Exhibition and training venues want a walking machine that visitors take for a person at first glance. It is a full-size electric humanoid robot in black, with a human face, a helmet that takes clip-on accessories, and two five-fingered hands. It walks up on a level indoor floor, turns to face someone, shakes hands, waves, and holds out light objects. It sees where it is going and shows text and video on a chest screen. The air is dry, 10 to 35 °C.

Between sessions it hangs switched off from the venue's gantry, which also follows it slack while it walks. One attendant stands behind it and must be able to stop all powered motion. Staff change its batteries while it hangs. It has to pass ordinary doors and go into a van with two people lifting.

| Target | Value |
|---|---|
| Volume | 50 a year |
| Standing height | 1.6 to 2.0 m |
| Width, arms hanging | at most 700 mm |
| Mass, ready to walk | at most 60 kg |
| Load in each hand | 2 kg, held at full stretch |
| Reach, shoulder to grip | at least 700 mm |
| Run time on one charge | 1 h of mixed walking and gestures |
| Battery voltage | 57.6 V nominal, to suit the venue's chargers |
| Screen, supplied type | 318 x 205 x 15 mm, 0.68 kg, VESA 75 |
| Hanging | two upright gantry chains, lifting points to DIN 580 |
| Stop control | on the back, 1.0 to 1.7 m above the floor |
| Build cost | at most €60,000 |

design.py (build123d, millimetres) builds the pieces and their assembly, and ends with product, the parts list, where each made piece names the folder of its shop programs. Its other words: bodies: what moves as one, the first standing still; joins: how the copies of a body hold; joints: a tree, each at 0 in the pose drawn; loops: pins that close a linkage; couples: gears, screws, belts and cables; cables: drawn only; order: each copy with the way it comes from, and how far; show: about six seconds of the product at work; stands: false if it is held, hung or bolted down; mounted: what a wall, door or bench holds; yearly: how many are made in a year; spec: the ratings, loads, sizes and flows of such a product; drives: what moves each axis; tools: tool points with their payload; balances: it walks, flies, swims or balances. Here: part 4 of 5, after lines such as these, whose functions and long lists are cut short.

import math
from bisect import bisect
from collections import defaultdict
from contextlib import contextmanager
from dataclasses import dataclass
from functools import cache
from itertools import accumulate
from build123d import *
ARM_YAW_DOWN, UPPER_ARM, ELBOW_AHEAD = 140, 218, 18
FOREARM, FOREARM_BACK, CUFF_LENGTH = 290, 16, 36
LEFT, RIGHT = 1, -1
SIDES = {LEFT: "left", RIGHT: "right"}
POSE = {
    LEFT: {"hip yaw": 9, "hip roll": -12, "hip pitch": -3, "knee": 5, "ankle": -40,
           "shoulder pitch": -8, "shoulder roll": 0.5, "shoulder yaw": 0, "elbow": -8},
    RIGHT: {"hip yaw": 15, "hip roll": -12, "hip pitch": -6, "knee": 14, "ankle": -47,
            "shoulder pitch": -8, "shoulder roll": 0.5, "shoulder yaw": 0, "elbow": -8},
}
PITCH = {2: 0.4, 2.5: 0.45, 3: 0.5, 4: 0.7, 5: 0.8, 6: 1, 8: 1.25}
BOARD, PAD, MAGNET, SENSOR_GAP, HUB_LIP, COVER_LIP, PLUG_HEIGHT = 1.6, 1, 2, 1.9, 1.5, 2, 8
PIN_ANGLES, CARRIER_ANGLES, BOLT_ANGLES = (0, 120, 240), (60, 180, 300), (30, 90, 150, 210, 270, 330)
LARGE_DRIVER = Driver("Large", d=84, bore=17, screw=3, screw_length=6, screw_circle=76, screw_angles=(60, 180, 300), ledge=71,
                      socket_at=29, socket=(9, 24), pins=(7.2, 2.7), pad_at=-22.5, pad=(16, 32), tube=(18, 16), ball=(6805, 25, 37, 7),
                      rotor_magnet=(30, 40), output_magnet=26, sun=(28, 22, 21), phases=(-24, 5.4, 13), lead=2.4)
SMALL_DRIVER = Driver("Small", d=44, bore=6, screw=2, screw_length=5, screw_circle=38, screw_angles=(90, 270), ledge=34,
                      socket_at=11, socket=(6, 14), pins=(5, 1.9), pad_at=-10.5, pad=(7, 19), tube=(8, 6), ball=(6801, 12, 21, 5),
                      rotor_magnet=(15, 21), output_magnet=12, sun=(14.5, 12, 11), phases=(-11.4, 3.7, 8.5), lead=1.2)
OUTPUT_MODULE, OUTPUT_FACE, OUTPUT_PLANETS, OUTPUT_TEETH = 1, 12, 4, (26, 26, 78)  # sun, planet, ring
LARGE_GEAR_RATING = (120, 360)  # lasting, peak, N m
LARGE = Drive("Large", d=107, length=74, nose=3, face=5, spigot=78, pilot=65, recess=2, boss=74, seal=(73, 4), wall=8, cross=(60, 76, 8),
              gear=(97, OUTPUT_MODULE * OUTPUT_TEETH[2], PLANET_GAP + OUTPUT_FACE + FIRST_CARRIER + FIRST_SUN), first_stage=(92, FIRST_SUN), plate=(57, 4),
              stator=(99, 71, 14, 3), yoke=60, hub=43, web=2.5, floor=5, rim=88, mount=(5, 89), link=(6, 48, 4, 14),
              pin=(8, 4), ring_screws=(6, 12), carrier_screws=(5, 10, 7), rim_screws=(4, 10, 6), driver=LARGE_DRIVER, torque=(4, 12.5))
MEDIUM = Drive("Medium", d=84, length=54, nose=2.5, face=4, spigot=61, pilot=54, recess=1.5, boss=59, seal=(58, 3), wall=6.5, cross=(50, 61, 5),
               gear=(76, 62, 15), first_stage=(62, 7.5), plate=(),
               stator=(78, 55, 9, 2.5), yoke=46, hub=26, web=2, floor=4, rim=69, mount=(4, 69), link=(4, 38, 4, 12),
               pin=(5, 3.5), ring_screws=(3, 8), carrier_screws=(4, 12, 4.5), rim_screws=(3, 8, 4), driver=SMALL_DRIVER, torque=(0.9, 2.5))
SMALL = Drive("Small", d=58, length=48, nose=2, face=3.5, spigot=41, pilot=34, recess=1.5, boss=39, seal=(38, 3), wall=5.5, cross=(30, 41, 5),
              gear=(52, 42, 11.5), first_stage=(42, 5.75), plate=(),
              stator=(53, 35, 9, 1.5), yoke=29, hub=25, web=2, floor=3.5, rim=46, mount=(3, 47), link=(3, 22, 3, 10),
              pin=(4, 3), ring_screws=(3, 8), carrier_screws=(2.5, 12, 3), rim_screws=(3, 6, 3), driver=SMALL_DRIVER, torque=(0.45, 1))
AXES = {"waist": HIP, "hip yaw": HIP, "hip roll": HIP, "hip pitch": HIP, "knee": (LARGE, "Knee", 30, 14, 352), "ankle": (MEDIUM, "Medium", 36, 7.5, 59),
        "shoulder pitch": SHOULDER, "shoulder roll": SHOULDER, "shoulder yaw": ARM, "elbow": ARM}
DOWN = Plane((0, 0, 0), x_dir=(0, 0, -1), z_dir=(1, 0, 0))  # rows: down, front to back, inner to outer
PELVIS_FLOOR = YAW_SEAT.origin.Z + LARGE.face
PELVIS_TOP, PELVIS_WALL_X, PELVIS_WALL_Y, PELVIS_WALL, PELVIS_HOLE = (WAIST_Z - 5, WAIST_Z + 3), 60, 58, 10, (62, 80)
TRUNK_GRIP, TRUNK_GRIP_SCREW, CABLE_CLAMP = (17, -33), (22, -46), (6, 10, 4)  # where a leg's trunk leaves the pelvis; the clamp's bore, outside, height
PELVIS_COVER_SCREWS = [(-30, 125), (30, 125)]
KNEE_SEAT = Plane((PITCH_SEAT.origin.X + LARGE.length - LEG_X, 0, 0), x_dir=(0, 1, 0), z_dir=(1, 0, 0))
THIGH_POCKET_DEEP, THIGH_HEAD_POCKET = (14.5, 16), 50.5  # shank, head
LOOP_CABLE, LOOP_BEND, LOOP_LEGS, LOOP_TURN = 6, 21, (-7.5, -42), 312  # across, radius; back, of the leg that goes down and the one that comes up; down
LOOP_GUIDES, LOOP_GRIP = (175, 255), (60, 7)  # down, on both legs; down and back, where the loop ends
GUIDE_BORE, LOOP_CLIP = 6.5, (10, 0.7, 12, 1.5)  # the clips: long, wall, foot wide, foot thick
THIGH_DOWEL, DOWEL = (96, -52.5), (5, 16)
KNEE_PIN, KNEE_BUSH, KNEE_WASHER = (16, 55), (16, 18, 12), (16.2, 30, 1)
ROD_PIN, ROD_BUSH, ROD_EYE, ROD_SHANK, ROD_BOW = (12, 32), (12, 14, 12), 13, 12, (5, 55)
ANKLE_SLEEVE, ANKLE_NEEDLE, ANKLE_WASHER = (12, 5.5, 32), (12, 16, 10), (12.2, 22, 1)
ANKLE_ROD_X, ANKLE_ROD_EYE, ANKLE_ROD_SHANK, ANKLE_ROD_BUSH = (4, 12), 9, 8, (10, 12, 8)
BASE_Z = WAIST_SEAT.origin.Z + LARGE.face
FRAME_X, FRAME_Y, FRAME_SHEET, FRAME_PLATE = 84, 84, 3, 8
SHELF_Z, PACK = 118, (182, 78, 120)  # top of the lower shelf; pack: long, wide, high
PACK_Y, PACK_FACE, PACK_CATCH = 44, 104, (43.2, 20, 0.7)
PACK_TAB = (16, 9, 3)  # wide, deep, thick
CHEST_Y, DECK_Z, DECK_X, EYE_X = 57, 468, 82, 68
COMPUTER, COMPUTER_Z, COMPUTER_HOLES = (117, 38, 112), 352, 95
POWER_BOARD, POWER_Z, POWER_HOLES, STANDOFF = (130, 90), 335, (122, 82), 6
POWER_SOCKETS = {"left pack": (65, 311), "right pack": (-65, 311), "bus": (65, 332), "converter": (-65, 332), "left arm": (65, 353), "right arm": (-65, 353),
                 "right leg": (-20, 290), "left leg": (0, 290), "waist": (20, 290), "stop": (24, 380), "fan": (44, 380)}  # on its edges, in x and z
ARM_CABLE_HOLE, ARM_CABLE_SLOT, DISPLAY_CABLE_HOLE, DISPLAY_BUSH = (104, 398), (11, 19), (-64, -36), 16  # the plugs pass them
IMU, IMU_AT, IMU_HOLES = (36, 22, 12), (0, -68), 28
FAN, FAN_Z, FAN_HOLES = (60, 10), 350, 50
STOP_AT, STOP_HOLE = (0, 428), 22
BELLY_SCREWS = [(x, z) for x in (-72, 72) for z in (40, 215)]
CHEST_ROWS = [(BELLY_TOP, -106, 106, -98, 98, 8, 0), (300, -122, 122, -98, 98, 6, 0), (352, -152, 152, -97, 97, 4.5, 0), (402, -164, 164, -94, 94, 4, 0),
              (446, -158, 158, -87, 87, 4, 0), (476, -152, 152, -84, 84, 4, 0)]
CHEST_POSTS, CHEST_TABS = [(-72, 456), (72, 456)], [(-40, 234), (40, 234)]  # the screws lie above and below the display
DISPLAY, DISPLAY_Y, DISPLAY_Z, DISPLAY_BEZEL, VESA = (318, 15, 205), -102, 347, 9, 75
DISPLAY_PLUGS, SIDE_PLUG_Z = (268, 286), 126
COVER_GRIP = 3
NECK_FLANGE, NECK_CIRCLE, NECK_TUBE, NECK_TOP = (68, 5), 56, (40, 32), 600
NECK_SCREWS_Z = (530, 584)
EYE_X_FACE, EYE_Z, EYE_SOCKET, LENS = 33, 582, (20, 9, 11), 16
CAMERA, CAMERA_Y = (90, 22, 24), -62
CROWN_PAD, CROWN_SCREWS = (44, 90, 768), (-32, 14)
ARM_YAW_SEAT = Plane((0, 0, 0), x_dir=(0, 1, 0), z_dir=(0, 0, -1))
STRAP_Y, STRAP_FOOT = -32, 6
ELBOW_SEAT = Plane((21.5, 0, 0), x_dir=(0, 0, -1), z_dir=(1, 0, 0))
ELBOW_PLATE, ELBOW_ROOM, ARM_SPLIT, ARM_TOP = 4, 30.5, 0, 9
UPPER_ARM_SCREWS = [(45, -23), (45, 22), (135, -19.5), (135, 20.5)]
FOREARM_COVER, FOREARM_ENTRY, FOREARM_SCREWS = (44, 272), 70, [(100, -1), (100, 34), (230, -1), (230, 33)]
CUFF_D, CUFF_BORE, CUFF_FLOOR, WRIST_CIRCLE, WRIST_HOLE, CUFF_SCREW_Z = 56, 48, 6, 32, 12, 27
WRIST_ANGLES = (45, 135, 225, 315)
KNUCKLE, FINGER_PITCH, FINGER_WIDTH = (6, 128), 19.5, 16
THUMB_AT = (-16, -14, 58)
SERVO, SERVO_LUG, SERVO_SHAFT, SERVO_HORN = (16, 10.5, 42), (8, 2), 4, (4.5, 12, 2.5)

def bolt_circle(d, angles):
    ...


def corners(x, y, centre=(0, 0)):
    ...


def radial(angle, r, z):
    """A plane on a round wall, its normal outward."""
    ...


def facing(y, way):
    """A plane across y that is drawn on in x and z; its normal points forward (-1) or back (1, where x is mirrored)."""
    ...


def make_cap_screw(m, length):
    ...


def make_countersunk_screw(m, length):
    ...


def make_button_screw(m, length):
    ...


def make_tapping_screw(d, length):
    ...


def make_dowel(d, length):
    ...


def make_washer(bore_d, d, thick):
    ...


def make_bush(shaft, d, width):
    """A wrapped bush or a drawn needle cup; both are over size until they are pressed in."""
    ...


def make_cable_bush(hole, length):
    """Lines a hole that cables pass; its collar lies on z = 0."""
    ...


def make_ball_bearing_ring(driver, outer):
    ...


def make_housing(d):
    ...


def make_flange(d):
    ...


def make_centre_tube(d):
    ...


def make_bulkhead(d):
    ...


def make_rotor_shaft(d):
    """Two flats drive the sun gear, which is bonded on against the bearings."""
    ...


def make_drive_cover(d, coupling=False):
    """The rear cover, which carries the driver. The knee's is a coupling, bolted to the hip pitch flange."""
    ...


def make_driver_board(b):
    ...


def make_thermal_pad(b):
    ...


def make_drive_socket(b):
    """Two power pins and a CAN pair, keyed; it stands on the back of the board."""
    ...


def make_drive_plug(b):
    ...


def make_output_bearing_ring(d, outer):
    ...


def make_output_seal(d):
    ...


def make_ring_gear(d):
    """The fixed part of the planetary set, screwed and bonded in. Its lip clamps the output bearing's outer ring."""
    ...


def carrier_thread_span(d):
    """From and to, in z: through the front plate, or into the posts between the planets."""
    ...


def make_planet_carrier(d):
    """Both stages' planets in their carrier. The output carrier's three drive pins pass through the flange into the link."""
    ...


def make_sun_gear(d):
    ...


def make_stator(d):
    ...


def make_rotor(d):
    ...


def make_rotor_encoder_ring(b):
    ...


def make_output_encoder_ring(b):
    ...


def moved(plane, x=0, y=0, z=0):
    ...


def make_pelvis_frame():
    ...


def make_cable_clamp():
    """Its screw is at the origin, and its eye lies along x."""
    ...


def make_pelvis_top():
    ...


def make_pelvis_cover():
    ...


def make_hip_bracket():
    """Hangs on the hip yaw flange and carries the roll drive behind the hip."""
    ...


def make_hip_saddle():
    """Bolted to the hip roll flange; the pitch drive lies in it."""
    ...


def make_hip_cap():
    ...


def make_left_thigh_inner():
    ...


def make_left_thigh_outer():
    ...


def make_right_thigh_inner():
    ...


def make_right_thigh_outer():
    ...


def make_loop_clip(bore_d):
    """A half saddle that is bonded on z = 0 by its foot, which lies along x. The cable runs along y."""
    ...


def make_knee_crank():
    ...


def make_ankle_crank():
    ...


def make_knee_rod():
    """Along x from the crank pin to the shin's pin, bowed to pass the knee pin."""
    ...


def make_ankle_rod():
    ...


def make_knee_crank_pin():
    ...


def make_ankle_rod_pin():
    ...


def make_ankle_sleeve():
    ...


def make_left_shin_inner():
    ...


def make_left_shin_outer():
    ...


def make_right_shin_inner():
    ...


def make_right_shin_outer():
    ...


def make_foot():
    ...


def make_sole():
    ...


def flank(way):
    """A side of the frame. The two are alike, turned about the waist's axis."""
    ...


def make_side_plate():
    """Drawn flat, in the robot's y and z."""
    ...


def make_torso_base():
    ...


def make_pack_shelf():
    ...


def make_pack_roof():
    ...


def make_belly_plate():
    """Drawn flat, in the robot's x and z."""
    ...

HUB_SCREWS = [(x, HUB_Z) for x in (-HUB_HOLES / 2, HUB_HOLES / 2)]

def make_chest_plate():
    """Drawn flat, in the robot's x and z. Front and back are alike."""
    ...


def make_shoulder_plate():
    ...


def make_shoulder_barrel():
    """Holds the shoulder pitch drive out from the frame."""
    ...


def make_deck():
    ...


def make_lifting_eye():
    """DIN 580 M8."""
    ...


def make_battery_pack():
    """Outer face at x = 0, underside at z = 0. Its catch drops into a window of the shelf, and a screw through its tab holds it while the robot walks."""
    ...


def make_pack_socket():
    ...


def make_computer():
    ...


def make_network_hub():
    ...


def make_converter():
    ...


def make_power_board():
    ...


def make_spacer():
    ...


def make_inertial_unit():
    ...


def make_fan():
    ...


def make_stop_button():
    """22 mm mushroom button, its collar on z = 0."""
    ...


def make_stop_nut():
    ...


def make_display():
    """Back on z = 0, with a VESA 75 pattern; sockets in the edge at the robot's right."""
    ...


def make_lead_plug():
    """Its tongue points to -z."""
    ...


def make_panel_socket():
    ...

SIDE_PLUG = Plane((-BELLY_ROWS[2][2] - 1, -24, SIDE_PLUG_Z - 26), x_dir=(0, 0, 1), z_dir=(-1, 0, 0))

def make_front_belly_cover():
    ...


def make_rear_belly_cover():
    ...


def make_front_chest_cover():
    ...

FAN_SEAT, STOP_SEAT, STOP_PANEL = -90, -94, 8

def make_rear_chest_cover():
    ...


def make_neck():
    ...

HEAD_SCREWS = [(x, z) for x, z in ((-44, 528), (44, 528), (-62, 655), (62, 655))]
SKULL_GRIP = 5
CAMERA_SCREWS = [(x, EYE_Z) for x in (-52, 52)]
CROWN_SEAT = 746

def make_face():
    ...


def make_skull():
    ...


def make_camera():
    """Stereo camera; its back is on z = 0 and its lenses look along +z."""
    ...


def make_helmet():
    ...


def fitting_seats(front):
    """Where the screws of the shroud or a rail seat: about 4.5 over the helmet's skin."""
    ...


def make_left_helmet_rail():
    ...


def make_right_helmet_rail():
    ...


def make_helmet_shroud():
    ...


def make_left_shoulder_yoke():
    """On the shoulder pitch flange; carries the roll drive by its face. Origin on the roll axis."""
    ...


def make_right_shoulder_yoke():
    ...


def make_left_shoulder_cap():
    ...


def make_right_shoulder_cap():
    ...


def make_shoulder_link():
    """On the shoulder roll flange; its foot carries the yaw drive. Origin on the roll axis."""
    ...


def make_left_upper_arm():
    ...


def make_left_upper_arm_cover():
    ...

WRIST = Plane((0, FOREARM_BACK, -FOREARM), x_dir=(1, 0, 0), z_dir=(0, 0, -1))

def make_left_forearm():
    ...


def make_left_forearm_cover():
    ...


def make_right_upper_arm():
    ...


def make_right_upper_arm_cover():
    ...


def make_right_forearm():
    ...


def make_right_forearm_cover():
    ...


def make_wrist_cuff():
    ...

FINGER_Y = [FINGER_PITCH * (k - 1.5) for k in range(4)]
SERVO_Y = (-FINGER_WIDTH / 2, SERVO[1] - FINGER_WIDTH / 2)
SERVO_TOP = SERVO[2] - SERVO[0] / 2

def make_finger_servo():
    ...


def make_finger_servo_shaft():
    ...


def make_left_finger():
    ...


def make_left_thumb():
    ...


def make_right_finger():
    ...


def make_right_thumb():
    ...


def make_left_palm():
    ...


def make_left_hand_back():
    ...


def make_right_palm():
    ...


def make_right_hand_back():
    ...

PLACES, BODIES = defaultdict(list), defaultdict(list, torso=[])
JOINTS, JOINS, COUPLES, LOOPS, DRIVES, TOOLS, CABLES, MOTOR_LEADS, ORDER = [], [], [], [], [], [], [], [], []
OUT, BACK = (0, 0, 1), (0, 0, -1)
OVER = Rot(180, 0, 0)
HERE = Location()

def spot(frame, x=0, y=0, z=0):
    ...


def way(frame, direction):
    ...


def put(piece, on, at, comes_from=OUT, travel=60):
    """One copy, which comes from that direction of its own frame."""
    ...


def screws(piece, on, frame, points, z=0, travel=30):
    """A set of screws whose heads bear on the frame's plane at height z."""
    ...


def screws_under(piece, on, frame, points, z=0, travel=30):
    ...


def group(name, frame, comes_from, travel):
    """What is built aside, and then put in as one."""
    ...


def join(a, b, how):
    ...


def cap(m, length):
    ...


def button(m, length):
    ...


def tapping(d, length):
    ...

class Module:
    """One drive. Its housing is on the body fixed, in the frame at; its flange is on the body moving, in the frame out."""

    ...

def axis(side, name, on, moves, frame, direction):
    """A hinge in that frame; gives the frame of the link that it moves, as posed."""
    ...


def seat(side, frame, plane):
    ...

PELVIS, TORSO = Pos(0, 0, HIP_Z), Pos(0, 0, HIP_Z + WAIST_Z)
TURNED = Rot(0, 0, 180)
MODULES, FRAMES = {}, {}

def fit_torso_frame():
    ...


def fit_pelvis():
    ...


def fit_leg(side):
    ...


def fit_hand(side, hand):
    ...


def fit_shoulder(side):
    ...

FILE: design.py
def fit_arm(side):
    name, link = SIDES[side], FRAMES[side, "link"]
    on_link, on_arm, on_forearm = (f"{name} {part}" for part in ("shoulder link", "upper arm", "forearm"))
    arm = FRAMES[side, "upper arm"] = axis(side, "shoulder yaw", on_link, on_arm, link * Pos(0, 0, -ARM_YAW_DOWN), (0, 0, side))
    elbow = arm * Pos(0, -ELBOW_AHEAD, -UPPER_ARM)
    forearm = FRAMES[side, "forearm"] = axis(side, "elbow", on_arm, on_forearm, elbow, (1, 0, 0))
    yaw = MODULES[side, "shoulder yaw"] = Module(f"{name} shoulder yaw", "shoulder yaw", on_link, seat(side, link, moved(ARM_YAW_SEAT, z=-ARM_YAW_DOWN)),
                                                 on_arm, seat(side, arm, ARM_YAW_SEAT))
    bend = MODULES[side, "elbow"] = Module(f"{name} elbow", "elbow", on_arm, seat(side, elbow, ELBOW_SEAT), on_forearm, seat(side, forearm, ELBOW_SEAT))
    wrist = forearm * WRIST.location
    hand = FRAMES[side, "hand"] = forearm * Pos(0, FOREARM_BACK, -FOREARM - CUFF_LENGTH)
    with group(f"{name} arm", link, (0, -1, 0), 100):
        put("Shoulder link", on_link, link)
        yaw.build(BACK, 12)
        yaw.mount(STRAP_FOOT, 12)
        put(f"{name.title()} upper arm", on_arm, arm, BACK, 15)
        yaw.bolt(ARM_TOP, 16)
        bend.build(BACK, 50)
        bend.mount(ELBOW_PLATE, 10)
        put(f"{name.title()} upper arm cover", on_arm, arm, (-side, 0, 0), 35)
        screws_under(button(3, 10), on_arm, seat(side, arm, DOWN), [(x, side * y) for x, y in UPPER_ARM_SCREWS], ARM_SPLIT - COVER_GRIP, 30)
        with group(on_forearm, forearm, (side, 0, 0), 30):
            put(f"{name.title()} forearm", on_forearm, forearm)
            put(f"{name.title()} forearm cover", on_forearm, forearm, (-side, 0, 0), 30)
            screws_under(button(3, 10), on_forearm, seat(side, forearm, DOWN), [(x, side * y) for x, y in FOREARM_SCREWS], ARM_SPLIT - COVER_GRIP, 30)
            put("Wrist cuff", on_forearm, wrist, OUT, 15)
            screws(cap(4, 14), on_forearm, wrist, bolt_circle(WRIST_CIRCLE, WRIST_ANGLES), CUFF_FLOOR, 50)
            with group(f"{name} hand", wrist, OUT, 25):
                fit_hand(side, hand)
            for angle in WRIST_ANGLES:
                put(tapping(2.9, 13), on_forearm, wrist * radial(angle, CUFF_D / 2, CUFF_SCREW_Z).location, OUT, 15)
        bend.bolt()
    MODULES[side, "shoulder roll"].bolt()


def fit_covers():
    forward = (0, -1, 0)
    for turn in (HERE, TURNED):
        put("Pelvis cover", "pelvis", PELVIS * turn, forward, 90)
        screws(button(4, 12), "pelvis", PELVIS * turn * facing(-PELVIS_WALL_Y, -1).location, PELVIS_COVER_SCREWS, COVER_GRIP)
    display = TORSO * facing(DISPLAY_Y, -1).location * Pos(0, DISPLAY_Z)
    with group("front chest cover", TORSO, forward, 110):
        cover = put("Front chest cover", "torso", TORSO)
        join(put("Display cable bush", "torso", TORSO * Pos(*DISPLAY_CABLE_HOLE, CHEST_ROWS[-1][0]), OUT, 10), cover, "press")
        put("Display", "torso", display, OUT, 20)
        screws_under(cap(4, 16), "torso", display, corners(VESA, VESA), -10)
    fan, stop = (TORSO * TURNED * facing(y, -1).location for y in (FAN_SEAT, STOP_SEAT))
    with group("rear chest cover", TORSO, (0, 1, 0), 110):
        put("Rear chest cover", "torso", TORSO * TURNED)
        put("Fan", "torso", fan * Pos(0, FAN_Z) * OVER, OUT, 20)
        screws_under(tapping(2.9, 16), "torso", fan, corners(FAN_HOLES, FAN_HOLES, (0, FAN_Z)), -FAN[1])
        put("Stop button", "torso", stop * Pos(*STOP_AT), OUT, 30)
        put("Stop button nut", "torso", stop * Pos(*STOP_AT, -STOP_PANEL) * OVER, OUT, 20)
    belly = [TORSO * turn * facing(-FRAME_Y - FRAME_SHEET, -1).location for turn in (HERE, TURNED)]
    for turn, plate in zip((HERE, TURNED), belly):
        screws(button(3, 8), "torso", TORSO * turn * facing(-CHEST_Y - FRAME_SHEET, -1).location, CHEST_POSTS, COVER_GRIP, 70)
        screws(button(3, 6), "torso", plate, CHEST_TABS, COVER_GRIP)
    with group("front belly cover", TORSO, forward, 110):
        cover = put("Front belly cover", "torso", TORSO)
        socket = put("Panel socket", "torso", TORSO * SIDE_PLUG.location, OUT, 15)
        join(socket, cover, "press")  # it clips in
    put("Rear belly cover", "torso", TORSO * TURNED, forward, 110)
    for turn, plate in zip((HERE, TURNED), belly):
        screws(button(3, 6), "torso", plate, BELLY_SCREWS, COVER_GRIP)
        pack = put("Battery pack", "torso", TORSO * turn * Pos(PACK_FACE, PACK_Y, SHELF_Z), (1, 0, 0), 190)
        join(pack, "Pack shelf-1", "snap")
        screws(cap(4, 10), "torso", TORSO * turn * flank(1).location, [(PACK_Y, SHELF_Z - FRAME_PLATE / 2)], PACK_TAB[2])
    for z in DISPLAY_PLUGS:  # plugs, held by their contacts
        at = display * Plane((-DISPLAY[0] / 2, z - DISPLAY_Z, 8.5), x_dir=(0, 1, 0), z_dir=(-1, 0, 0)).location
        join(put("Lead plug", "torso", at, OUT, 10), "Display-1", "press")
    join(put("Lead plug", "torso", TORSO * SIDE_PLUG.offset(8).location, OUT, 10), socket, "press")


def fit_head():
    back, front = (TORSO * facing(0, way).location for way in (1, -1))
    put("Skull", "torso", TORSO, (0, 1, 0), 50)
    screws(cap(4, 10), "torso", back, [(0, z) for z in NECK_SCREWS_Z], NECK_TUBE[0] / 2 + 6, 70)
    with group("face", TORSO, (0, -1, 0), 60):
        put("Face", "torso", TORSO)
        put("Stereo camera", "torso", front * Pos(0, EYE_Z, -CAMERA_Y), BACK, 70)
        screws_under(tapping(2.9, 9.5), "torso", front, CAMERA_SCREWS, -CAMERA_Y)
    screws(tapping(2.9, 16), "torso", back, HEAD_SCREWS, SKULL_GRIP, 70)
    with group("helmet", TORSO, OUT, 180):
        put("Helmet", "torso", TORSO)
        put("Helmet shroud", "torso", TORSO, (0, -1, 0), 30)
        for plane, point, height in fitting_seats(True):
            put(tapping(2.9, 13), "torso", TORSO * plane.location * Pos(*point, height), OUT, 25)
        for side, name in SIDES.items():
            put(f"{name.title()} helmet rail", "torso", TORSO, (side, 0, 0), 30)
            for _, (y, z), height in fitting_seats(False):
                put(tapping(2.9, 13), "torso", seat(side, TORSO, Plane((height, y, z), z_dir=(1, 0, 0))), OUT, 25)
    screws(tapping(2.9, 16), "torso", TORSO, [(0, y) for y in CROWN_SCREWS], CROWN_SEAT + SKULL_GRIP, 40)


fit_torso_frame()
fit_pelvis()
for each in SIDES:
    fit_leg(each)
for each in SIDES:
    fit_shoulder(each)
fit_covers()
for each in SIDES:
    fit_arm(each)
fit_head()


# ================================================================ cables
# Each is a sheath of several cores. Where a trunk passes a drive's bore or a forearm, its plug is crimped on after threading.
UP, DN, AFT, FORE, OUTWARD, INWARD = (0, 0, 1), (0, 0, -1), (0, 1, 0), (0, -1, 0), (1, 0, 0), (-1, 0, 0)
SOCKET_Y = CHEST_Y + FRAME_SHEET + STANDOFF + BOARD + 4


def run(on, frame, side, *points):
    """Points (place, direction) of a cable on one body, given for the left side."""
    flip = lambda x, y, z: (side * x, y, z)
    return [[on, spot(frame, *flip(*at)), way(frame, Vector(flip(*along)).normalized())] for at, along in points]


def in_torso(*points, side=LEFT):
    return run("torso", TORSO, side, *points)


def on_link(side, link, *points):
    return run(f"{SIDES[side]} {link}", FRAMES[side, link], side, *points)


def power_socket(name):
    x, z = POWER_SOCKETS[name]
    return in_torso(((x, SOCKET_Y, z), (x, 0, 0) if abs(x) == POWER_BOARD[0] / 2 else (0, 0, z - POWER_Z)))


def cable(d, *runs):
    CABLES.append({"d": d, "finish": "black rubber", "through": [point for points in runs for point in points]})


def between_the_packs(name, x):
    """From the power board's lower edge, under the computer and down through both shelves."""
    start = POWER_SOCKETS[name][0]
    return power_socket(name) + in_torso(((start, 50, 268.5), FORE), (((start + x) / 2, 22, 268.5), ((x - start) / 60, -1, 0)), ((x, 0, 246), DN), ((x, 0, 114), DN))


def wire_torso():
    cable(6, power_socket("right pack"), in_torso(((-88, 68, 288), (-0.1, -0.3, -1)), ((-92, 48, 240), DN), ((-92, 44, 168), DN), ((-83, 44, 140), (0.8, 0, -1))))
    cable(6, power_socket("left pack"), in_torso(((88, 70, 288), (0.1, -0.2, -1)), ((92, 44, 260), FORE), ((92, -20, 258), FORE), ((92, -44, 232), DN),
                                                 ((92, -44, 168), DN), ((83, -44, 140), (-0.8, 0, -1))))
    cable(5, between_the_packs("waist", 18), in_torso(((33, 3, 93), (0.8, 0.5, -0.5)), ((34, 23, 86), (-0.7, 0.7, -0.1))), MODULES["waist"].plug(OUTWARD, True))
    cable(4, power_socket("converter"), in_torso(((-79, 57, 336), FORE), ((-79, -57, 336), FORE), ((-55, -74, 336), OUTWARD)))
    cable(4, power_socket("bus"), in_torso(((79, 57, 335), FORE), ((76, -10, 385), (0, -1, 1)), ((66, -40, 420), (-0.5, -0.4, 0.7)), ((42, -45, 430), INWARD)))
    cable(3, power_socket("stop"), in_torso(((0, 76, STOP_AT[1] - STOP_HOLE / 2), UP)))
    cable(3, power_socket("fan"), in_torso(((34, 78, 395), (-1, 0.6, 0)), ((22, 85, FAN_Z + FAN[0] / 2), DN)))
    # converter to the computers and the hub
    cable(3.5, in_torso(((-12, -76, 304), DN), ((-12, -58, 275), AFT), ((-12, -39, 293), UP), ((-12, -39, 304), UP)))
    cable(3.5, in_torso(((-27, -76, 304), DN), ((-27, -58, 275), AFT), ((-34, 18, 277), AFT), ((-36, 39, 295), UP), ((-36, 39, 304), UP)))
    cable(3.5, in_torso(((-55, -74, 354), INWARD), ((-81, -58, 380), (0, 1, 0.7)), ((-70, -45, 418), (0.6, 0, 1)), ((-42, -45, 430), OUTWARD)))
    # hub to the computers, camera and inertial unit
    cable(4, in_torso(((36, -39, 304), DN), ((36, -39, 295), DN), ((36, -23, 279), AFT), ((36, -7, 295), UP), ((30, -8, 405), UP), ((30, -33, 430), FORE)))
    cable(4, in_torso(((36, 39, 304), DN), ((36, 39, 295), DN), ((36, 23, 279), FORE), ((36, 7, 295), UP), ((18, -4, 405), UP), ((18, -33, 430), FORE)))
    cable(3.5, in_torso(((0, -33, 444), AFT), ((0, -4, 468), UP), ((0, -4, 600), UP), ((0, -22, 618), FORE), ((0, -40, 600), DN), ((0, CAMERA_Y, EYE_Z), FORE)))
    cable(3, in_torso(((6, -33, 426), AFT), ((9, -4, 400), DN), ((10, 0, 246), DN), ((10, 0, 114), DN), ((8, -22, 94), FORE), ((4, -50, 92), FORE),
                      ((0, -68, 70), DN), ((*IMU_AT, BASE_Z + IMU[2]), DN)))
    # the display's leads: one to the socket in the right side, one over the shoulder
    plug_x, plug_y = -DISPLAY[0] / 2 - 20, DISPLAY_Y - 8.5
    cable(4, in_torso(((12, -39, 304), DN), ((12, -39, 294), DN), ((0, -26, 270), (-1, 0.8, -0.3)), ((-18, 0, 246), DN), ((-18, 0, 114), DN), ((-42, -20, 97), (-1, -0.5, 0)),
                      (SIDE_PLUG.from_local_coords((0, 0, -8)), INWARD)))
    cable(4.5, in_torso(((plug_x, plug_y, DISPLAY_PLUGS[0]), INWARD), ((-195, -100, 254), (0, 0.8, -0.6)), ((-168, -74, 252), (1, 0.3, 0.1)), ((-128, -66, 228), DN),
                        ((-124, -60, 150), DN), ((-152, -42, 116), (-0.2, 0.5, -1)), (SIDE_PLUG.from_local_coords((0, 0, 28)), OUTWARD)))
    cable(4.5, in_torso(((plug_x, plug_y, DISPLAY_PLUGS[1]), INWARD), ((-200, -108, 312), UP), ((-198, -102, 385), (0.15, 0.1, 1)), ((-155, -84, 462), (0.7, 0.3, 0.7)),
                        ((-90, -44, 500), (1, 0.4, 0.1)), ((*DISPLAY_CABLE_HOLE, 476), DN), ((-42, -42, 446), OUTWARD)))
    for side in SIDES:
        cable(4, in_torso(((88, -44, 604), DN), ((84, -52, 545), (-0.3, -0.2, -1)), ((58, -66, 492), (-0.7, -0.2, -0.7)), ((0, -76, 478), INWARD), side=side))
        cable(4, in_torso(((97, 14, 576), DN), ((102, -4, 530), (0, -0.6, -1)), ((90, -36, 512), (-0.5, -1, 0)), ((75, -58, 518), (-0.5, -1, 0.4)), side=side))


def wire_leg(side):
    yaw, roll, pitch, ankle = (MODULES[side, joint] for joint in ("hip yaw", "hip roll", "hip pitch", "ankle"))
    inward, bore_x = (-side, 0, 0), KNEE_SEAT.origin.X - LARGE.ledge_at
    in_pelvis = lambda *points: run("pelvis", PELVIS, side, *points)
    cable(7, between_the_packs(f"{SIDES[side]} leg", 4.5 * side - 3), in_torso(((3.8, 0, 82), DN), side=side),
          in_pelvis(((3.8, 0, 180), DN), ((3.8, 0, 149), DN), ((10, 20.5, 127), (0.3, 1, 0)), ((16, 41, 149), UP), ((37.5, 40, 170.5), OUTWARD)), yaw.plug(AFT, True))
    cable(6, yaw.plug(FORE), in_pelvis(((39, -36, 170.5), INWARD), ((19, -36, 150), DN), ((*TRUNK_GRIP, PELVIS_FLOOR + CABLE_CLAMP[2]), DN), ((*TRUNK_GRIP, PELVIS_FLOOR), DN),
                                      ((14, -10, 72), (0, 1, -0.2))),
          on_link(side, "hip bracket", ((-62, 36, 62), (0.1, 1, -0.2)), ((-52, 100, 50), (0.4, 1, -0.25))), roll.plug(inward, True, 3))
    cable(6, roll.plug(inward, False, -3), on_link(side, "hip bracket", ((-53, 106, 33), (-0.7, -1, 0.2)), ((-58, 50, 42), FORE)),
          on_link(side, "hip saddle", ((-57, 50, 36), (0, -1, -0.2))), pitch.plug(UP, True))
    # Loose fine-strand cores in a braided sleeve, made for 360 degrees of twist a metre each way, and fitted untwisted in the middle of the hip pitch's range.
    # They run through both drives, down the thigh and up again, turning freely in the guides; from the grip they go back through the knee drive to its board.
    lane, (rear, front), (grip_down, grip_back) = THIGH_POCKET_DEEP[0] - GUIDE_BORE / 2, LOOP_LEGS, LOOP_GRIP
    mouth, gripped, clip_end = lane - LOOP_BEND, THIGH_POCKET_DEEP[0] - LOOP_CABLE / 2, LOOP_CLIP[0] / 2
    cable(LOOP_CABLE, pitch.plug(DN), on_link(side, "hip saddle", ((-60, 12, -34), (-0.55, -1, 0)), ((-71, -3, -15), (0, -0.1, 1)), ((-52, 3.3, 2), OUTWARD)),
          on_link(side, "thigh", ((mouth, 3.3, 2), OUTWARD), ((lane, 11.5, -18), (0, 0.4, -1)), ((lane, 16, -grip_down), DN),
                  ((lane, rear, -150), DN), ((lane, rear, -LOOP_GUIDES[1] - clip_end), DN), ((lane, front + 2 * LOOP_BEND, -LOOP_TURN), DN),
                  ((lane, front + LOOP_BEND, -LOOP_TURN - LOOP_BEND), FORE), ((lane, front, -LOOP_TURN), UP), ((lane, front, clip_end - LOOP_GUIDES[0]), UP),
                  ((gripped, grip_back, -grip_down - clip_end), UP), ((gripped, grip_back, clip_end - grip_down), UP), ((lane, 3, -18.5), (0, -0.3, 1)),
                  ((mouth, -3.3, 2), INWARD), ((bore_x, -3.3, 2), INWARD)))
    cable(5, on_link(side, "thigh", ((bore_x, 0, -4), OUTWARD), ((-13, 0, -4), OUTWARD), ((4.5, 7, -20.5), (0, 0.4, -1)), ((2, 12, -52), (-0.2, 0, -1)),
                     ((-10.5, -2, -125), (0, -0.2, -1)), ((-10.5, -10, -190), DN), ((-10.5, -10, -286), DN), ((-22, -10, -314), (-0.8, 0, -1)),
                     ((-35, -6, -352), (0, 0.15, -1)), ((-34.5, 4, -400), (0, 0.2, -1))),
          on_link(side, "shin", ((-46, 22, -52), (-0.6, 0.4, -0.7)), ((-64, 36, -96), DN)), ankle.plug(AFT, True))


# The loop that lets the upper arm turn hangs outside the right arm, and inside the left.
ARM_LOOPS = {LEFT: [((-46, 26, -30), (-0.4, 0.4, -1)), ((-62, 58, -100), DN), ((-40, 24, -168), (0.1, -0.4, -1))],
             RIGHT: [((20, 42, -18), (1, -0.2, -0.5)), ((66, 14, -72), DN), ((22, 40, -122), (-1, 0.2, -0.2)), ((-42, 20, -150), (0, -0.2, -1))]}


def wire_arm(side):
    pitch, roll, yaw, elbow = (MODULES[side, joint] for joint in ("shoulder pitch", "shoulder roll", "shoulder yaw", "elbow"))
    name, (hole_x, hole_z) = SIDES[side], ARM_CABLE_HOLE
    on_yoke = lambda *points: run(f"{name} shoulder yoke", FRAMES[side, "yoke"], side, *points)
    on_strap = lambda *points: run(f"{name} shoulder link", FRAMES[side, "link"], side, *points)
    in_hand = lambda *points: run(f"{name} forearm", FRAMES[side, "hand"], side, *points)
    cable(5, power_socket(f"{name} arm"), in_torso(((86, 54, 362), (0.2, -1, 0.4)), side=side), pitch.plug(AFT, True, 2.5))
    # the loop behind the shoulder is long enough to wind round it
    cable(5, pitch.plug(AFT, False, -2.5), in_torso(((100, 58, hole_z), AFT), ((hole_x, 90, hole_z), AFT), ((128, 116, 368), (0.3, 0, -1)),
                                                    ((166, 104, 300), (1, -0.3, 0)), ((208, 84, 366), (0.25, -0.3, 1)), side=side),
          on_yoke(((11, 48, -33), (0, -0.7, 0.7))), roll.plug(DN, True))
    cable(5, roll.plug(UP), on_yoke(((17, 46, 27), (0.6, 0.8, 0.3)), ((46, 56, 16), (0.6, -0.2, -0.8)), ((58, 40, -36), DN)),
          on_strap(((38, 18, -78), (-0.8, -0.3, -0.5))), yaw.plug((side, 0, 0), True))
    cable(5, yaw.plug((-side, 0, 0)), on_strap(((-39, 16, -100), (-0.2, 0.4, -1))), on_link(side, "upper arm", *ARM_LOOPS[side], ((-38, 14, -206), (0.1, -0.1, -1))),
          elbow.plug(AFT, True))
    entry = FOREARM_ENTRY
    cable(4, elbow.plug(FORE), on_link(side, "forearm", ((-54, -18, -16), (-0.7, 0.3, -0.6)), ((-62, 4, -50), (0.3, 0.5, -0.8)), ((-24, FOREARM_BACK, -entry), OUTWARD),
                                       ((4, FOREARM_BACK, -entry - 22), DN), ((2, FOREARM_BACK, -250), DN), ((0, FOREARM_BACK, -FOREARM), DN)),
          in_hand(((3, 0, 16), DN), ((4, 0, -18), DN)))
    for y in FINGER_Y:
        middle = y + sum(SERVO_Y) / 2
        cable(3, in_hand(((4, 0, -18), DN), ((7, 0, -58), DN), ((11.5, middle / 2, -75), (0, middle, -12)), ((11.5, middle, SERVO_TOP - KNUCKLE[1]), DN)))
    cable(3, in_hand(((4, 0, -18), DN), ((2, -6, -31), (-0.3, -1, -0.4)), ((THUMB_AT[0] + SERVO[0] / 2, THUMB_AT[1], -33), INWARD)))


wire_torso()
for each in SIDES:
    wire_leg(each)
    wire_arm(each)


# ================================================================ the drive pieces, size by size
def make_large_housing():
    return make_housing(LARGE)


def make_large_flange():
    return make_flange(LARGE)


def make_large_centre_tube():
    return make_centre_tube(LARGE)


def make_large_bulkhead():
    return make_bulkhead(LARGE)


def make_large_rotor_shaft():
    return make_rotor_shaft(LARGE)


def make_large_cover():
    return make_drive_cover(LARGE)


def make_large_driver_board():
    return make_driver_board(LARGE_DRIVER)


def make_knee_coupling():
    return make_drive_cover(LARGE, coupling=True)


def make_medium_housing():
    return make_housing(MEDIUM)


def make_medium_flange():
    return make_flange(MEDIUM)


def make_medium_centre_tube():
    return make_centre_tube(MEDIUM)


def make_medium_bulkhead():
    return make_bulkhead(MEDIUM)


def make_medium_rotor_shaft():
    return make_rotor_shaft(MEDIUM)


def make_medium_cover():
    return make_drive_cover(MEDIUM)


def make_small_driver_board():
    return make_driver_board(SMALL_DRIVER)


def make_small_housing():
    return make_housing(SMALL)


def make_small_flange():
    return make_flange(SMALL)


def make_small_centre_tube():
    return make_centre_tube(SMALL)


def make_small_bulkhead():
    return make_bulkhead(SMALL)


def make_small_rotor_shaft():
    return make_rotor_shaft(SMALL)


def make_small_cover():
    return make_drive_cover(SMALL)


def copies(piece, shape):
    return [at * shape for at in PLACES[piece]]


if __name__ == "__main__":
    assembly = Compound(children=[
        *copies("Torso base", make_torso_base()),  # Torso base
        *copies("Large housing", make_large_housing()),  # Large housing
        *copies("Large output bearing outer", make_output_bearing_ring(LARGE, True)),  # Large output bearing outer
        *copies("Large output bearing inner", make_output_bearing_ring(LARGE, False)),  # Large output bearing inner
        *copies("Large output seal", make_output_seal(LARGE)),  # Large output seal
        *copies("Large flange", make_large_flange()),  # Large flange
        *copies("Large centre tube", make_large_centre_tube()),  # Large centre tube
        *copies("Hip ring gear", make_ring_gear(LARGE)),  # Hip ring gear
        *copies("Hip planet carrier", make_planet_carrier(LARGE)),  # Hip planet carrier
        *copies("Cap screw M5x12", make_cap_screw(5, 12)),  # Cap screw M5x12
        *copies("Cap screw M5x10", make_cap_screw(5, 10)),  # Cap screw M5x10
        *copies("Large bulkhead", make_large_bulkhead()),  # Large bulkhead
        *copies("Bearing 6805 outer", make_ball_bearing_ring(LARGE_DRIVER, True)),  # Bearing 6805 outer
        *copies("Bearing 6805 inner", make_ball_bearing_ring(LARGE_DRIVER, False)),  # Bearing 6805 inner
        *copies("Large rotor shaft", make_large_rotor_shaft()),  # Large rotor shaft
        *copies("Large rotor", make_rotor(LARGE)),  # Large rotor
        *copies("Large rotor encoder ring", make_rotor_encoder_ring(LARGE_DRIVER)),  # Large rotor encoder ring
        *copies("Hip sun gear", make_sun_gear(LARGE)),  # Hip sun gear
        *copies("Large stator", make_stator(LARGE)),  # Large stator
        *copies("Large output encoder ring", make_output_encoder_ring(LARGE_DRIVER)),  # Large output encoder ring
        *copies("Large cover", make_large_cover()),  # Large cover
        *copies("Large thermal pad", make_thermal_pad(LARGE_DRIVER)),  # Large thermal pad
        *copies("Large driver board", make_large_driver_board()),  # Large driver board
        *copies("Large drive socket", make_drive_socket(LARGE_DRIVER)),  # Large drive socket
        *copies("Cap screw M3x6", make_cap_screw(3, 6)),  # Cap screw M3x6
        *copies("Countersunk screw M4x10", make_countersunk_screw(4, 10)),  # Countersunk screw M4x10
        *copies("Large drive plug", make_drive_plug(LARGE_DRIVER)),  # Large drive plug
        *copies("Countersunk screw M5x16", make_countersunk_screw(5, 16)),  # Countersunk screw M5x16
        *copies("Cover cable bush", make_cable_bush(LARGE_DRIVER.bore, LARGE.floor)),  # Cover cable bush
        *copies("Inertial unit", make_inertial_unit()),  # Inertial unit
        *copies("Cap screw M3x10", make_cap_screw(3, 10)),  # Cap screw M3x10
        *copies("Belly plate", make_belly_plate()),  # Belly plate
        *copies("Pack shelf", make_pack_shelf()),  # Pack shelf
        *copies("Pack socket", make_pack_socket()),  # Pack socket
        *copies("Pack roof", make_pack_roof()),  # Pack roof
        *copies("Button screw M4x12", make_button_screw(4, 12)),  # Button screw M4x12
        *copies("Side plate", make_side_plate()),  # Side plate
        *copies("Button screw M4x10", make_button_screw(4, 10)),  # Button screw M4x10
        *copies("Chest plate", make_chest_plate()),  # Chest plate
        *copies("Computer", make_computer()),  # Computer
        *copies("Button screw M3x8", make_button_screw(3, 8)),  # Button screw M3x8
        *copies("Network hub", make_network_hub()),  # Network hub
        *copies("Spacer", make_spacer()),  # Spacer
        *copies("Converter", make_converter()),  # Converter
        *copies("Cap screw M3x12", make_cap_screw(3, 12)),  # Cap screw M3x12
        *copies("Power board", make_power_board()),  # Power board
        *copies("Deck", make_deck()),  # Deck
        *copies("Neck", make_neck()),  # Neck
        *copies("Lifting eye", make_lifting_eye()),  # Lifting eye
        *copies("Shoulder plate", make_shoulder_plate()),  # Shoulder plate
        *copies("Pelvis frame", make_pelvis_frame()),  # Pelvis frame
        *copies("Cable clamp", make_cable_clamp()),  # Cable clamp
        *copies("Pelvis top", make_pelvis_top()),  # Pelvis top
        *copies("Cap screw M6x14", make_cap_screw(6, 14)),  # Cap screw M6x14
        *copies("Hip bracket", make_hip_bracket()),  # Hip bracket
        *copies("Countersunk screw M5x20", make_countersunk_screw(5, 20)),  # Countersunk screw M5x20
        *copies("Hip saddle", make_hip_saddle()),  # Hip saddle
        *copies("Knee coupling", make_knee_coupling()),  # Knee coupling
        *copies("Countersunk screw M6x16", make_countersunk_screw(6, 16)),  # Countersunk screw M6x16
        *copies("Knee ring gear", make_ring_gear(LARGE)),  # Knee ring gear
        *copies("Knee planet carrier", make_planet_carrier(LARGE)),  # Knee planet carrier
        *copies("Knee sun gear", make_sun_gear(LARGE)),  # Knee sun gear
        *copies("Left thigh inner", make_left_thigh_inner()),  # Left thigh inner
        *copies("Countersunk screw M5x14", make_countersunk_screw(5, 14)),  # Countersunk screw M5x14
        *copies("Knee crank", make_knee_crank()),  # Knee crank
        *copies("Knee cable bush", make_cable_bush(LARGE_DRIVER.tube[0], LARGE.link[2])),  # Knee cable bush
        *copies("Knee pin", make_dowel(*KNEE_PIN)),  # Knee pin
        *copies("Thigh dowel", make_dowel(*DOWEL)),  # Thigh dowel
        *copies("Knee washer", make_washer(*KNEE_WASHER)),  # Knee washer
        *copies("Left shin inner", make_left_shin_inner()),  # Left shin inner
        *copies("Medium housing", make_medium_housing()),  # Medium housing
        *copies("Medium output bearing outer", make_output_bearing_ring(MEDIUM, True)),  # Medium output bearing outer
        *copies("Medium output bearing inner", make_output_bearing_ring(MEDIUM, False)),  # Medium output bearing inner
        *copies("Medium output seal", make_output_seal(MEDIUM)),  # Medium output seal
        *copies("Medium flange", make_medium_flange()),  # Medium flange
        *copies("Medium centre tube", make_medium_centre_tube()),  # Medium centre tube
        *copies("Medium ring gear", make_ring_gear(MEDIUM)),  # Medium ring gear
        *copies("Medium planet carrier", make_planet_carrier(MEDIUM)),  # Medium planet carrier
        *copies("Cap screw M4x8", make_cap_screw(4, 8)),  # Cap screw M4x8
        *copies("Cap screw M4x12", make_cap_screw(4, 12)),  # Cap screw M4x12
        *copies("Medium bulkhead", make_medium_bulkhead()),  # Medium bulkhead
        *copies("Bearing 6801 outer", make_ball_bearing_ring(SMALL_DRIVER, True)),  # Bearing 6801 outer
        *copies("Bearing 6801 inner", make_ball_bearing_ring(SMALL_DRIVER, False)),  # Bearing 6801 inner
        *copies("Medium rotor shaft", make_medium_rotor_shaft()),  # Medium rotor shaft
        *copies("Medium rotor", make_rotor(MEDIUM)),  # Medium rotor
        *copies("Small rotor encoder ring", make_rotor_encoder_ring(SMALL_DRIVER)),  # Small rotor encoder ring
        *copies("Medium sun gear", make_sun_gear(MEDIUM)),  # Medium sun gear
        *copies("Medium stator", make_stator(MEDIUM)),  # Medium stator
        *copies("Small output encoder ring", make_output_encoder_ring(SMALL_DRIVER)),  # Small output encoder ring
        *copies("Medium cover", make_medium_cover()),  # Medium cover
        *copies("Small thermal pad", make_thermal_pad(SMALL_DRIVER)),  # Small thermal pad
        *copies("Small driver board", make_small_driver_board()),  # Small driver board
        *copies("Small drive socket", make_drive_socket(SMALL_DRIVER)),  # Small drive socket
        *copies("Cap screw M2x5", make_cap_screw(2, 5)),  # Cap screw M2x5
        *copies("Countersunk screw M3x8", make_countersunk_screw(3, 8)),  # Countersunk screw M3x8
        *copies("Small drive plug", make_drive_plug(SMALL_DRIVER)),  # Small drive plug
        *copies("Countersunk screw M4x12", make_countersunk_screw(4, 12)),  # Countersunk screw M4x12
        *copies("Ankle crank", make_ankle_crank()),  # Ankle crank
        *copies("Ankle sleeve", make_ankle_sleeve()),  # Ankle sleeve
        *copies("Ankle washer", make_washer(*ANKLE_WASHER)),  # Ankle washer
        *copies("Foot", make_foot()),  # Foot
        *copies("Sole", make_sole()),  # Sole
        *copies("Ankle needle bearing", make_bush(*ANKLE_NEEDLE)),  # Ankle needle bearing
        *copies("Ankle rod", make_ankle_rod()),  # Ankle rod
        *copies("Ankle rod bush", make_bush(*ANKLE_ROD_BUSH)),  # Ankle rod bush
        *copies("Ankle rod pin", make_ankle_rod_pin()),  # Ankle rod pin

        *copies("Knee rod pin", make_dowel(*ROD_PIN)),  # Knee rod pin
        *copies("Knee rod", make_knee_rod()),  # Knee rod
        *copies("Knee bush", make_bush(*KNEE_BUSH)),  # Knee bush
        *copies("Knee rod bush", make_bush(*ROD_BUSH)),  # Knee rod bush
        *copies("Left shin outer", make_left_shin_outer()),  # Left shin outer
        *copies("Cap screw M4x16", make_cap_screw(4, 16)),  # Cap screw M4x16
        *copies("Cap screw M5x40", make_cap_screw(5, 40)),  # Cap screw M5x40
        *copies("Knee crank pin", make_knee_crank_pin()),  # Knee crank pin
        *copies("Left thigh outer", make_left_thigh_outer()),  # Left thigh outer
        *copies("Loop guide", make_loop_clip(GUIDE_BORE)),  # Loop guide
        *copies("Loop grip", make_loop_clip(LOOP_CABLE)),  # Loop grip
        *copies("Hip cap", make_hip_cap()),  # Hip cap
        *copies("Cap screw M5x20", make_cap_screw(5, 20)),  # Cap screw M5x20
        *copies("Right thigh inner", make_right_thigh_inner()),  # Right thigh inner
        *copies("Right shin inner", make_right_shin_inner()),  # Right shin inner
        *copies("Right shin outer", make_right_shin_outer()),  # Right shin outer
        *copies("Right thigh outer", make_right_thigh_outer()),  # Right thigh outer
        *copies("Shoulder barrel", make_shoulder_barrel()),  # Shoulder barrel
        *copies("Countersunk screw M4x14", make_countersunk_screw(4, 14)),  # Countersunk screw M4x14
        *copies("Left shoulder yoke", make_left_shoulder_yoke()),  # Left shoulder yoke
        *copies("Left shoulder cap", make_left_shoulder_cap()),  # Left shoulder cap
        *copies("Right shoulder yoke", make_right_shoulder_yoke()),  # Right shoulder yoke
        *copies("Right shoulder cap", make_right_shoulder_cap()),  # Right shoulder cap
        *copies("Pelvis cover", make_pelvis_cover()),  # Pelvis cover
        *copies("Front chest cover", make_front_chest_cover()),  # Front chest cover
        *copies("Display cable bush", make_cable_bush(DISPLAY_BUSH, 3)),  # Display cable bush
        *copies("Display", make_display()),  # Display
        *copies("Rear chest cover", make_rear_chest_cover()),  # Rear chest cover
        *copies("Fan", make_fan()),  # Fan
        *copies("Tapping screw 2.9x16", make_tapping_screw(2.9, 16)),  # Tapping screw 2.9x16
        *copies("Stop button", make_stop_button()),  # Stop button
        *copies("Stop button nut", make_stop_nut()),  # Stop button nut
        *copies("Button screw M3x6", make_button_screw(3, 6)),  # Button screw M3x6
        *copies("Front belly cover", make_front_belly_cover()),  # Front belly cover
        *copies("Panel socket", make_panel_socket()),  # Panel socket
        *copies("Rear belly cover", make_rear_belly_cover()),  # Rear belly cover
        *copies("Battery pack", make_battery_pack()),  # Battery pack
        *copies("Cap screw M4x10", make_cap_screw(4, 10)),  # Cap screw M4x10
        *copies("Lead plug", make_lead_plug()),  # Lead plug
        *copies("Shoulder link", make_shoulder_link()),  # Shoulder link
        *copies("Small housing", make_small_housing()),  # Small housing
        *copies("Small output bearing outer", make_output_bearing_ring(SMALL, True)),  # Small output bearing outer
        *copies("Small output bearing inner", make_output_bearing_ring(SMALL, False)),  # Small output bearing inner
        *copies("Small output seal", make_output_seal(SMALL)),  # Small output seal
        *copies("Small flange", make_small_flange()),  # Small flange
        *copies("Small centre tube", make_small_centre_tube()),  # Small centre tube
        *copies("Small ring gear", make_ring_gear(SMALL)),  # Small ring gear
        *copies("Small planet carrier", make_planet_carrier(SMALL)),  # Small planet carrier
        *copies("Cap screw M3x8", make_cap_screw(3, 8)),  # Cap screw M3x8
        *copies("Cap screw M2.5x12", make_cap_screw(2.5, 12)),  # Cap screw M2.5x12
        *copies("Small bulkhead", make_small_bulkhead()),  # Small bulkhead
        *copies("Small rotor shaft", make_small_rotor_shaft()),  # Small rotor shaft
        *copies("Small rotor", make_rotor(SMALL)),  # Small rotor
        *copies("Small sun gear", make_sun_gear(SMALL)),  # Small sun gear
        *copies("Small stator", make_stator(SMALL)),  # Small stator
        *copies("Small cover", make_small_cover()),  # Small cover
        *copies("Countersunk screw M3x6", make_countersunk_screw(3, 6)),  # Countersunk screw M3x6
        *copies("Countersunk screw M3x12", make_countersunk_screw(3, 12)),  # Countersunk screw M3x12
        *copies("Left upper arm", make_left_upper_arm()),  # Left upper arm
        *copies("Cap screw M3x16", make_cap_screw(3, 16)),  # Cap screw M3x16
        *copies("Countersunk screw M3x10", make_countersunk_screw(3, 10)),  # Countersunk screw M3x10
        *copies("Left upper arm cover", make_left_upper_arm_cover()),  # Left upper arm cover
        *copies("Button screw M3x10", make_button_screw(3, 10)),  # Button screw M3x10
        *copies("Left forearm", make_left_forearm()),  # Left forearm
        *copies("Left forearm cover", make_left_forearm_cover()),  # Left forearm cover
        *copies("Wrist cuff", make_wrist_cuff()),  # Wrist cuff
        *copies("Cap screw M4x14", make_cap_screw(4, 14)),  # Cap screw M4x14
        *copies("Left palm", make_left_palm()),  # Left palm
        *copies("Finger servo", make_finger_servo()),  # Finger servo
        *copies("Finger servo shaft", make_finger_servo_shaft()),  # Finger servo shaft
        *copies("Left finger", make_left_finger()),  # Left finger
        *copies("Cap screw M2x6", make_cap_screw(2, 6)),  # Cap screw M2x6
        *copies("Tapping screw 2.2x9.5", make_tapping_screw(2.2, 9.5)),  # Tapping screw 2.2x9.5
        *copies("Left thumb", make_left_thumb()),  # Left thumb
        *copies("Left hand back", make_left_hand_back()),  # Left hand back
        *copies("Tapping screw 2.9x13", make_tapping_screw(2.9, 13)),  # Tapping screw 2.9x13
        *copies("Right upper arm", make_right_upper_arm()),  # Right upper arm
        *copies("Right upper arm cover", make_right_upper_arm_cover()),  # Right upper arm cover
        *copies("Right forearm", make_right_forearm()),  # Right forearm
        *copies("Right forearm cover", make_right_forearm_cover()),  # Right forearm cover
        *copies("Right palm", make_right_palm()),  # Right palm
        *copies("Right finger", make_right_finger()),  # Right finger
        *copies("Right thumb", make_right_thumb()),  # Right thumb
        *copies("Right hand back", make_right_hand_back()),  # Right hand back
        *copies("Skull", make_skull()),  # Skull
        *copies("Face", make_face()),  # Face
        *copies("Stereo camera", make_camera()),  # Stereo camera
        *copies("Tapping screw 2.9x9.5", make_tapping_screw(2.9, 9.5)),  # Tapping screw 2.9x9.5
        *copies("Helmet", make_helmet()),  # Helmet
        *copies("Helmet shroud", make_helmet_shroud()),  # Helmet shroud
        *copies("Left helmet rail", make_left_helmet_rail()),  # Left helmet rail
        *copies("Right helmet rail", make_right_helmet_rail()),  # Right helmet rail
    ])


# ================================================================ product
AL7075, AL6061 = "aluminium 7075-T6", "aluminium 6061-T6"
ALLOY_STEEL, BEARING_STEEL, STAINLESS = "alloy steel 42CrMo4", "bearing steel 100Cr6", "stainless steel 304"
BLACK_ANODISED, BLACK_PAINT = "#26272b anodised aluminium", "#1e1f23 paint"
STOP_BUTTON = "emergency stop button 22 mm, two break contacts, with its nut"
FINGER_SERVO = "micro worm gear bus servo 12 V 1 A, 1 N m, self-locking, with output slip clutch set to 0.5 N m"


def made(piece, material, finish=BLACK_ANODISED):
    return {"folder": piece.lower().replace(" ", "_"), "material": material, "finish": finish}


def bought(name, grams, finish="black plastic", material="plastic", threads=None):
    return {"bought": name, "grams": grams, "finish": finish, "material": material, **({"threads": threads} if threads else {})}


def screw(name):
    return {"bought": name, "finish": "blackened steel"}


def tapped(m, points, z0, z1):
    return [{"male": False, "d": m, "pitch": PITCH[m], "from": [x, y, z0], "to": [x, y, z1]} for x, y in points]


def ring_threads(d):
    return tapped(d.mount[0], d.ring_holes, -d.gear_at, -d.gear_at - 2.2 * d.mount[0])


def carrier_threads(d):
    return tapped(d.carrier_screws[0], bolt_circle(d.link[1], CARRIER_ANGLES), *carrier_thread_span(d))


def gear_set(name, grams, threads=None):
    d, ratio = next((d, ratio) for d, gears, ratio, *_ in AXES.values() if gears == name)
    duty = (", {} N m rated, {} N m peak".format(*LARGE_GEAR_RATING) + f", carburised and ground teeth, output stage with {OUTPUT_PLANETS} planets, "
            f"module {OUTPUT_MODULE}, face {OUTPUT_FACE} mm, " + "{}/{}/{} teeth".format(*OUTPUT_TEETH)) if d is LARGE else ""
    return bought(f"two-stage hollow planetary reducer set {d.gear[0]} mm, {ratio}:1{duty}", grams, "steel", "steel", threads)


def motor(d, grams, finish):
    return bought(f"frameless brushless motor {d.stator[0]} x {d.stator[2]}, 58 V, {d.torque[0]} N m, {d.torque[1]} N m peak", grams, finish, "steel")


def output_bearing(d, grams):
    return bought("crossed roller bearing {} x {} x {}".format(*d.cross), grams, "steel", "steel")


def stride(swing):
    """One moment of the walk: the leg on side swing is lifted, and the arms swing against the legs."""
    move = {"waist": 6 * swing}
    for side, name in SIDES.items():
        lifted = side == swing
        angles = {"hip yaw": 0, "hip roll": -3, "hip pitch": -48 if lifted else -8, "knee": 78 if lifted else 34, "ankle": -28 if lifted else -26,
                  "shoulder pitch": 18 if lifted else -28, "shoulder roll": 14, "elbow": -55}
        move |= {f"{name} {joint}": angle - POSE[side][joint] for joint, angle in angles.items()}
    return move


def posed(side, **angles):
    return {f"{SIDES[side]} {joint.replace('_', ' ')}": angle - POSE[side][joint.replace("_", " ")] for joint, angle in angles.items()}


def grip(side, fingers, thumb):
    return {f"{SIDES[side]} thumb": thumb, **{f"{SIDES[side]} {finger} finger": fingers for finger in ("index", "middle", "ring", "little")}}


STANDING_EASY = {key: value for side in SIDES for key, value in posed(side, hip_yaw=0, hip_roll=-3, hip_pitch=-20, knee=40, ankle=-20).items()}
SHOW = [
    {"move": {**posed(LEFT, shoulder_roll=14, elbow=-55), **posed(RIGHT, shoulder_roll=14, elbow=-55), **STANDING_EASY}, "seconds": 0.8},
    *[{"move": stride(swing), "seconds": 0.6} for swing in (LEFT, RIGHT, LEFT)],
    {"move": {**STANDING_EASY, "waist": -15, **posed(RIGHT, shoulder_pitch=-35, shoulder_yaw=-12, elbow=-60)}, "seconds": 0.8},
    {"move": {**grip(RIGHT, 55, 25), **posed(RIGHT, elbow=-45)}, "seconds": 0.5},
    {"move": {**posed(RIGHT, elbow=-68), **posed(LEFT, shoulder_pitch=-20, shoulder_roll=75, shoulder_yaw=75, elbow=-100)}, "seconds": 0.8},
    {"move": {**grip(RIGHT, 0, 0), "waist": 0, **posed(LEFT, elbow=-55), **grip(LEFT, 45, 20)}, "seconds": 0.6},
    {"move": {**posed(LEFT, elbow=-105), **grip(LEFT, 0, 0)}, "seconds": 0.6},
]

product = {
    "name": "Full-size electric humanoid robot",
    "yearly": 50,
    "pieces": {
        "Torso base": made("Torso base", AL6061),
        "Large housing": made("Large housing", AL7075),
        "Large output bearing outer": output_bearing(LARGE, 54),
        "Large output bearing inner": output_bearing(LARGE, 44),
        "Large output seal": bought("lip seal, moulded to size, 65 x 73 x 4", 3, "black rubber", "rubber NBR"),
        "Large flange": made("Large flange", AL7075),
        "Large centre tube": made("Large centre tube", STAINLESS, "stainless steel"),
        "Hip ring gear": gear_set("Hip", 190, ring_threads(LARGE)),
        "Hip planet carrier": gear_set("Hip", 360, carrier_threads(LARGE)),
        "Cap screw M5x12": screw("ISO4762 M5x12"),
        "Cap screw M5x10": screw("ISO4762 M5x10"),
        "Large bulkhead": made("Large bulkhead", AL6061, "aluminium"),
        "Bearing 6805 outer": {"bought": "BEARING 6805"},
        "Bearing 6805 inner": {"bought": "BEARING 6805"},
        "Large rotor shaft": made("Large rotor shaft", ALLOY_STEEL, "steel"),
        "Large rotor": motor(LARGE, 100, "steel"),
        "Large rotor encoder ring": bought("encoder magnet ring 30 x 40 x 2, diametral", 6, "steel", "steel"),
        "Hip sun gear": gear_set("Hip", 10),
        "Large stator": motor(LARGE, 330, "copper"),
        "Large output encoder ring": bought("encoder magnet ring 18 x 26 x 2, diametral", 3, "steel", "steel"),
        "Large cover": made("Large cover", AL6061),
        "Large thermal pad": bought("thermal gap pad 1 mm, 6 W/mK, 16 x 32", 1.2, "grey plastic", "silicone"),
        "Large driver board": made("Large driver board", "FR4", "green plastic"),
        "Large drive socket": bought("XT60 (2+2) board socket 80 V 60 A", 4),
        "Cap screw M3x6": screw("ISO4762 M3x6"),
        "Countersunk screw M4x10": screw("ISO10642 M4x10"),
        "Large drive plug": bought("XT60 (2+2) angled plug 80 V 60 A", 6),
        "Countersunk screw M5x16": screw("ISO10642 M5x16"),
        "Cover cable bush": bought("nylon cable bush for a 17 mm hole", 0.5),
        "Inertial unit": bought("inertial measuring unit 5 V 0.3 W", 14),
        "Cap screw M3x10": screw("ISO4762 M3x10"),
        "Belly plate": made("Belly plate", AL6061),
        "Pack shelf": made("Pack shelf", AL6061),
        "Pack socket": bought("blind-mate battery socket 80 V 100 A", 22),
        "Pack roof": made("Pack roof", AL6061),
        "Button screw M4x12": screw("ISO7380 M4x12"),
        "Side plate": made("Side plate", AL6061),
        "Button screw M4x10": screw("ISO7380 M4x10"),
        "Chest plate": made("Chest plate", AL6061),
        "Computer": bought("mini computer 19 V 65 W, 117 x 112 x 38", 480, "dark grey paint", "aluminium", tapped(3, corners(COMPUTER_HOLES, COMPUTER_HOLES), 0, 8)),
        "Button screw M3x8": screw("ISO7380 M3x8"),
        "Network hub": bought("network switch with radio and CAN FD interface 12 V 6 W", 85, "dark grey paint", "aluminium", tapped(3, [(x, 0) for x, _ in HUB_SCREWS], 0, 8)),
        "Spacer": bought("spacer 3.2 x 6 x 6", 0.3, "aluminium", "aluminium"),
        "Converter": bought("DC-DC converter 36 to 75 V in; 19 V 8 A, 12 V 8 A, 5 V 3 A", 260, "aluminium", "aluminium"),
        "Cap screw M3x12": screw("ISO4762 M3x12"),
        "Power board": made("Power board", "FR4", "green plastic"),
        "Deck": made("Deck", AL6061),
        "Neck": made("Neck", AL6061),
        "Lifting eye": bought("lifting eye bolt DIN 580 M8", 55, "blackened steel", "steel", [{"male": True, "d": 8, "pitch": PITCH[8], "from": [0, 0, 0], "to": [0, 0, -13]}]),
        "Shoulder plate": made("Shoulder plate", AL6061),
        "Pelvis frame": made("Pelvis frame", AL7075),
        "Cable clamp": bought("nylon cable clamp for a 6 mm cable, M3", 0.6),
        "Pelvis top": made("Pelvis top", AL7075),
        "Cap screw M6x14": screw("ISO4762 M6x14"),
        "Hip bracket": made("Hip bracket", AL7075),
        "Countersunk screw M5x20": screw("ISO10642 M5x20"),
        "Hip saddle": made("Hip saddle", AL7075),
        "Knee coupling": made("Knee coupling", AL7075),
        "Countersunk screw M6x16": screw("ISO10642 M6x16"),
        "Knee ring gear": gear_set("Knee", 190, ring_threads(LARGE)),
        "Knee planet carrier": gear_set("Knee", 360, carrier_threads(LARGE)),
        "Knee sun gear": gear_set("Knee", 10),
        "Left thigh inner": made("Left thigh inner", AL7075),
        "Countersunk screw M5x14": screw("ISO10642 M5x14"),
        "Knee crank": made("Knee crank", ALLOY_STEEL, "blackened steel"),
        "Knee cable bush": bought("nylon cable bush for an 18 mm hole", 0.4),
        "Knee pin": bought("hardened and ground dowel pin ISO 8734 16 x 55", 86, "steel", "steel"),
        "Thigh dowel": {"bought": "ISO2338 5x16"},
        "Knee washer": bought("thrust washer 16 x 30 x 1, bronze", 4, "bronze", "phosphor bronze"),
        "Left shin inner": made("Left shin inner", AL7075),
        "Medium housing": made("Medium housing", AL7075),
        "Medium output bearing outer": output_bearing(MEDIUM, 17),
        "Medium output bearing inner": output_bearing(MEDIUM, 15),
        "Medium output seal": bought("lip seal, moulded to size, 54 x 58 x 3", 1, "black rubber", "rubber NBR"),
        "Medium flange": made("Medium flange", AL7075),
        "Medium centre tube": made("Medium centre tube", STAINLESS, "stainless steel"),
        "Medium ring gear": gear_set("Medium", 85, ring_threads(MEDIUM)),
        "Medium planet carrier": gear_set("Medium", 120, carrier_threads(MEDIUM)),
        "Cap screw M4x8": screw("ISO4762 M4x8"),
        "Cap screw M4x12": screw("ISO4762 M4x12"),
        "Medium bulkhead": made("Medium bulkhead", AL6061, "aluminium"),
        "Bearing 6801 outer": {"bought": "BEARING 6801"},
        "Bearing 6801 inner": {"bought": "BEARING 6801"},
        "Medium rotor shaft": made("Medium rotor shaft", ALLOY_STEEL, "steel"),
        "Medium rotor": motor(MEDIUM, 42, "steel"),
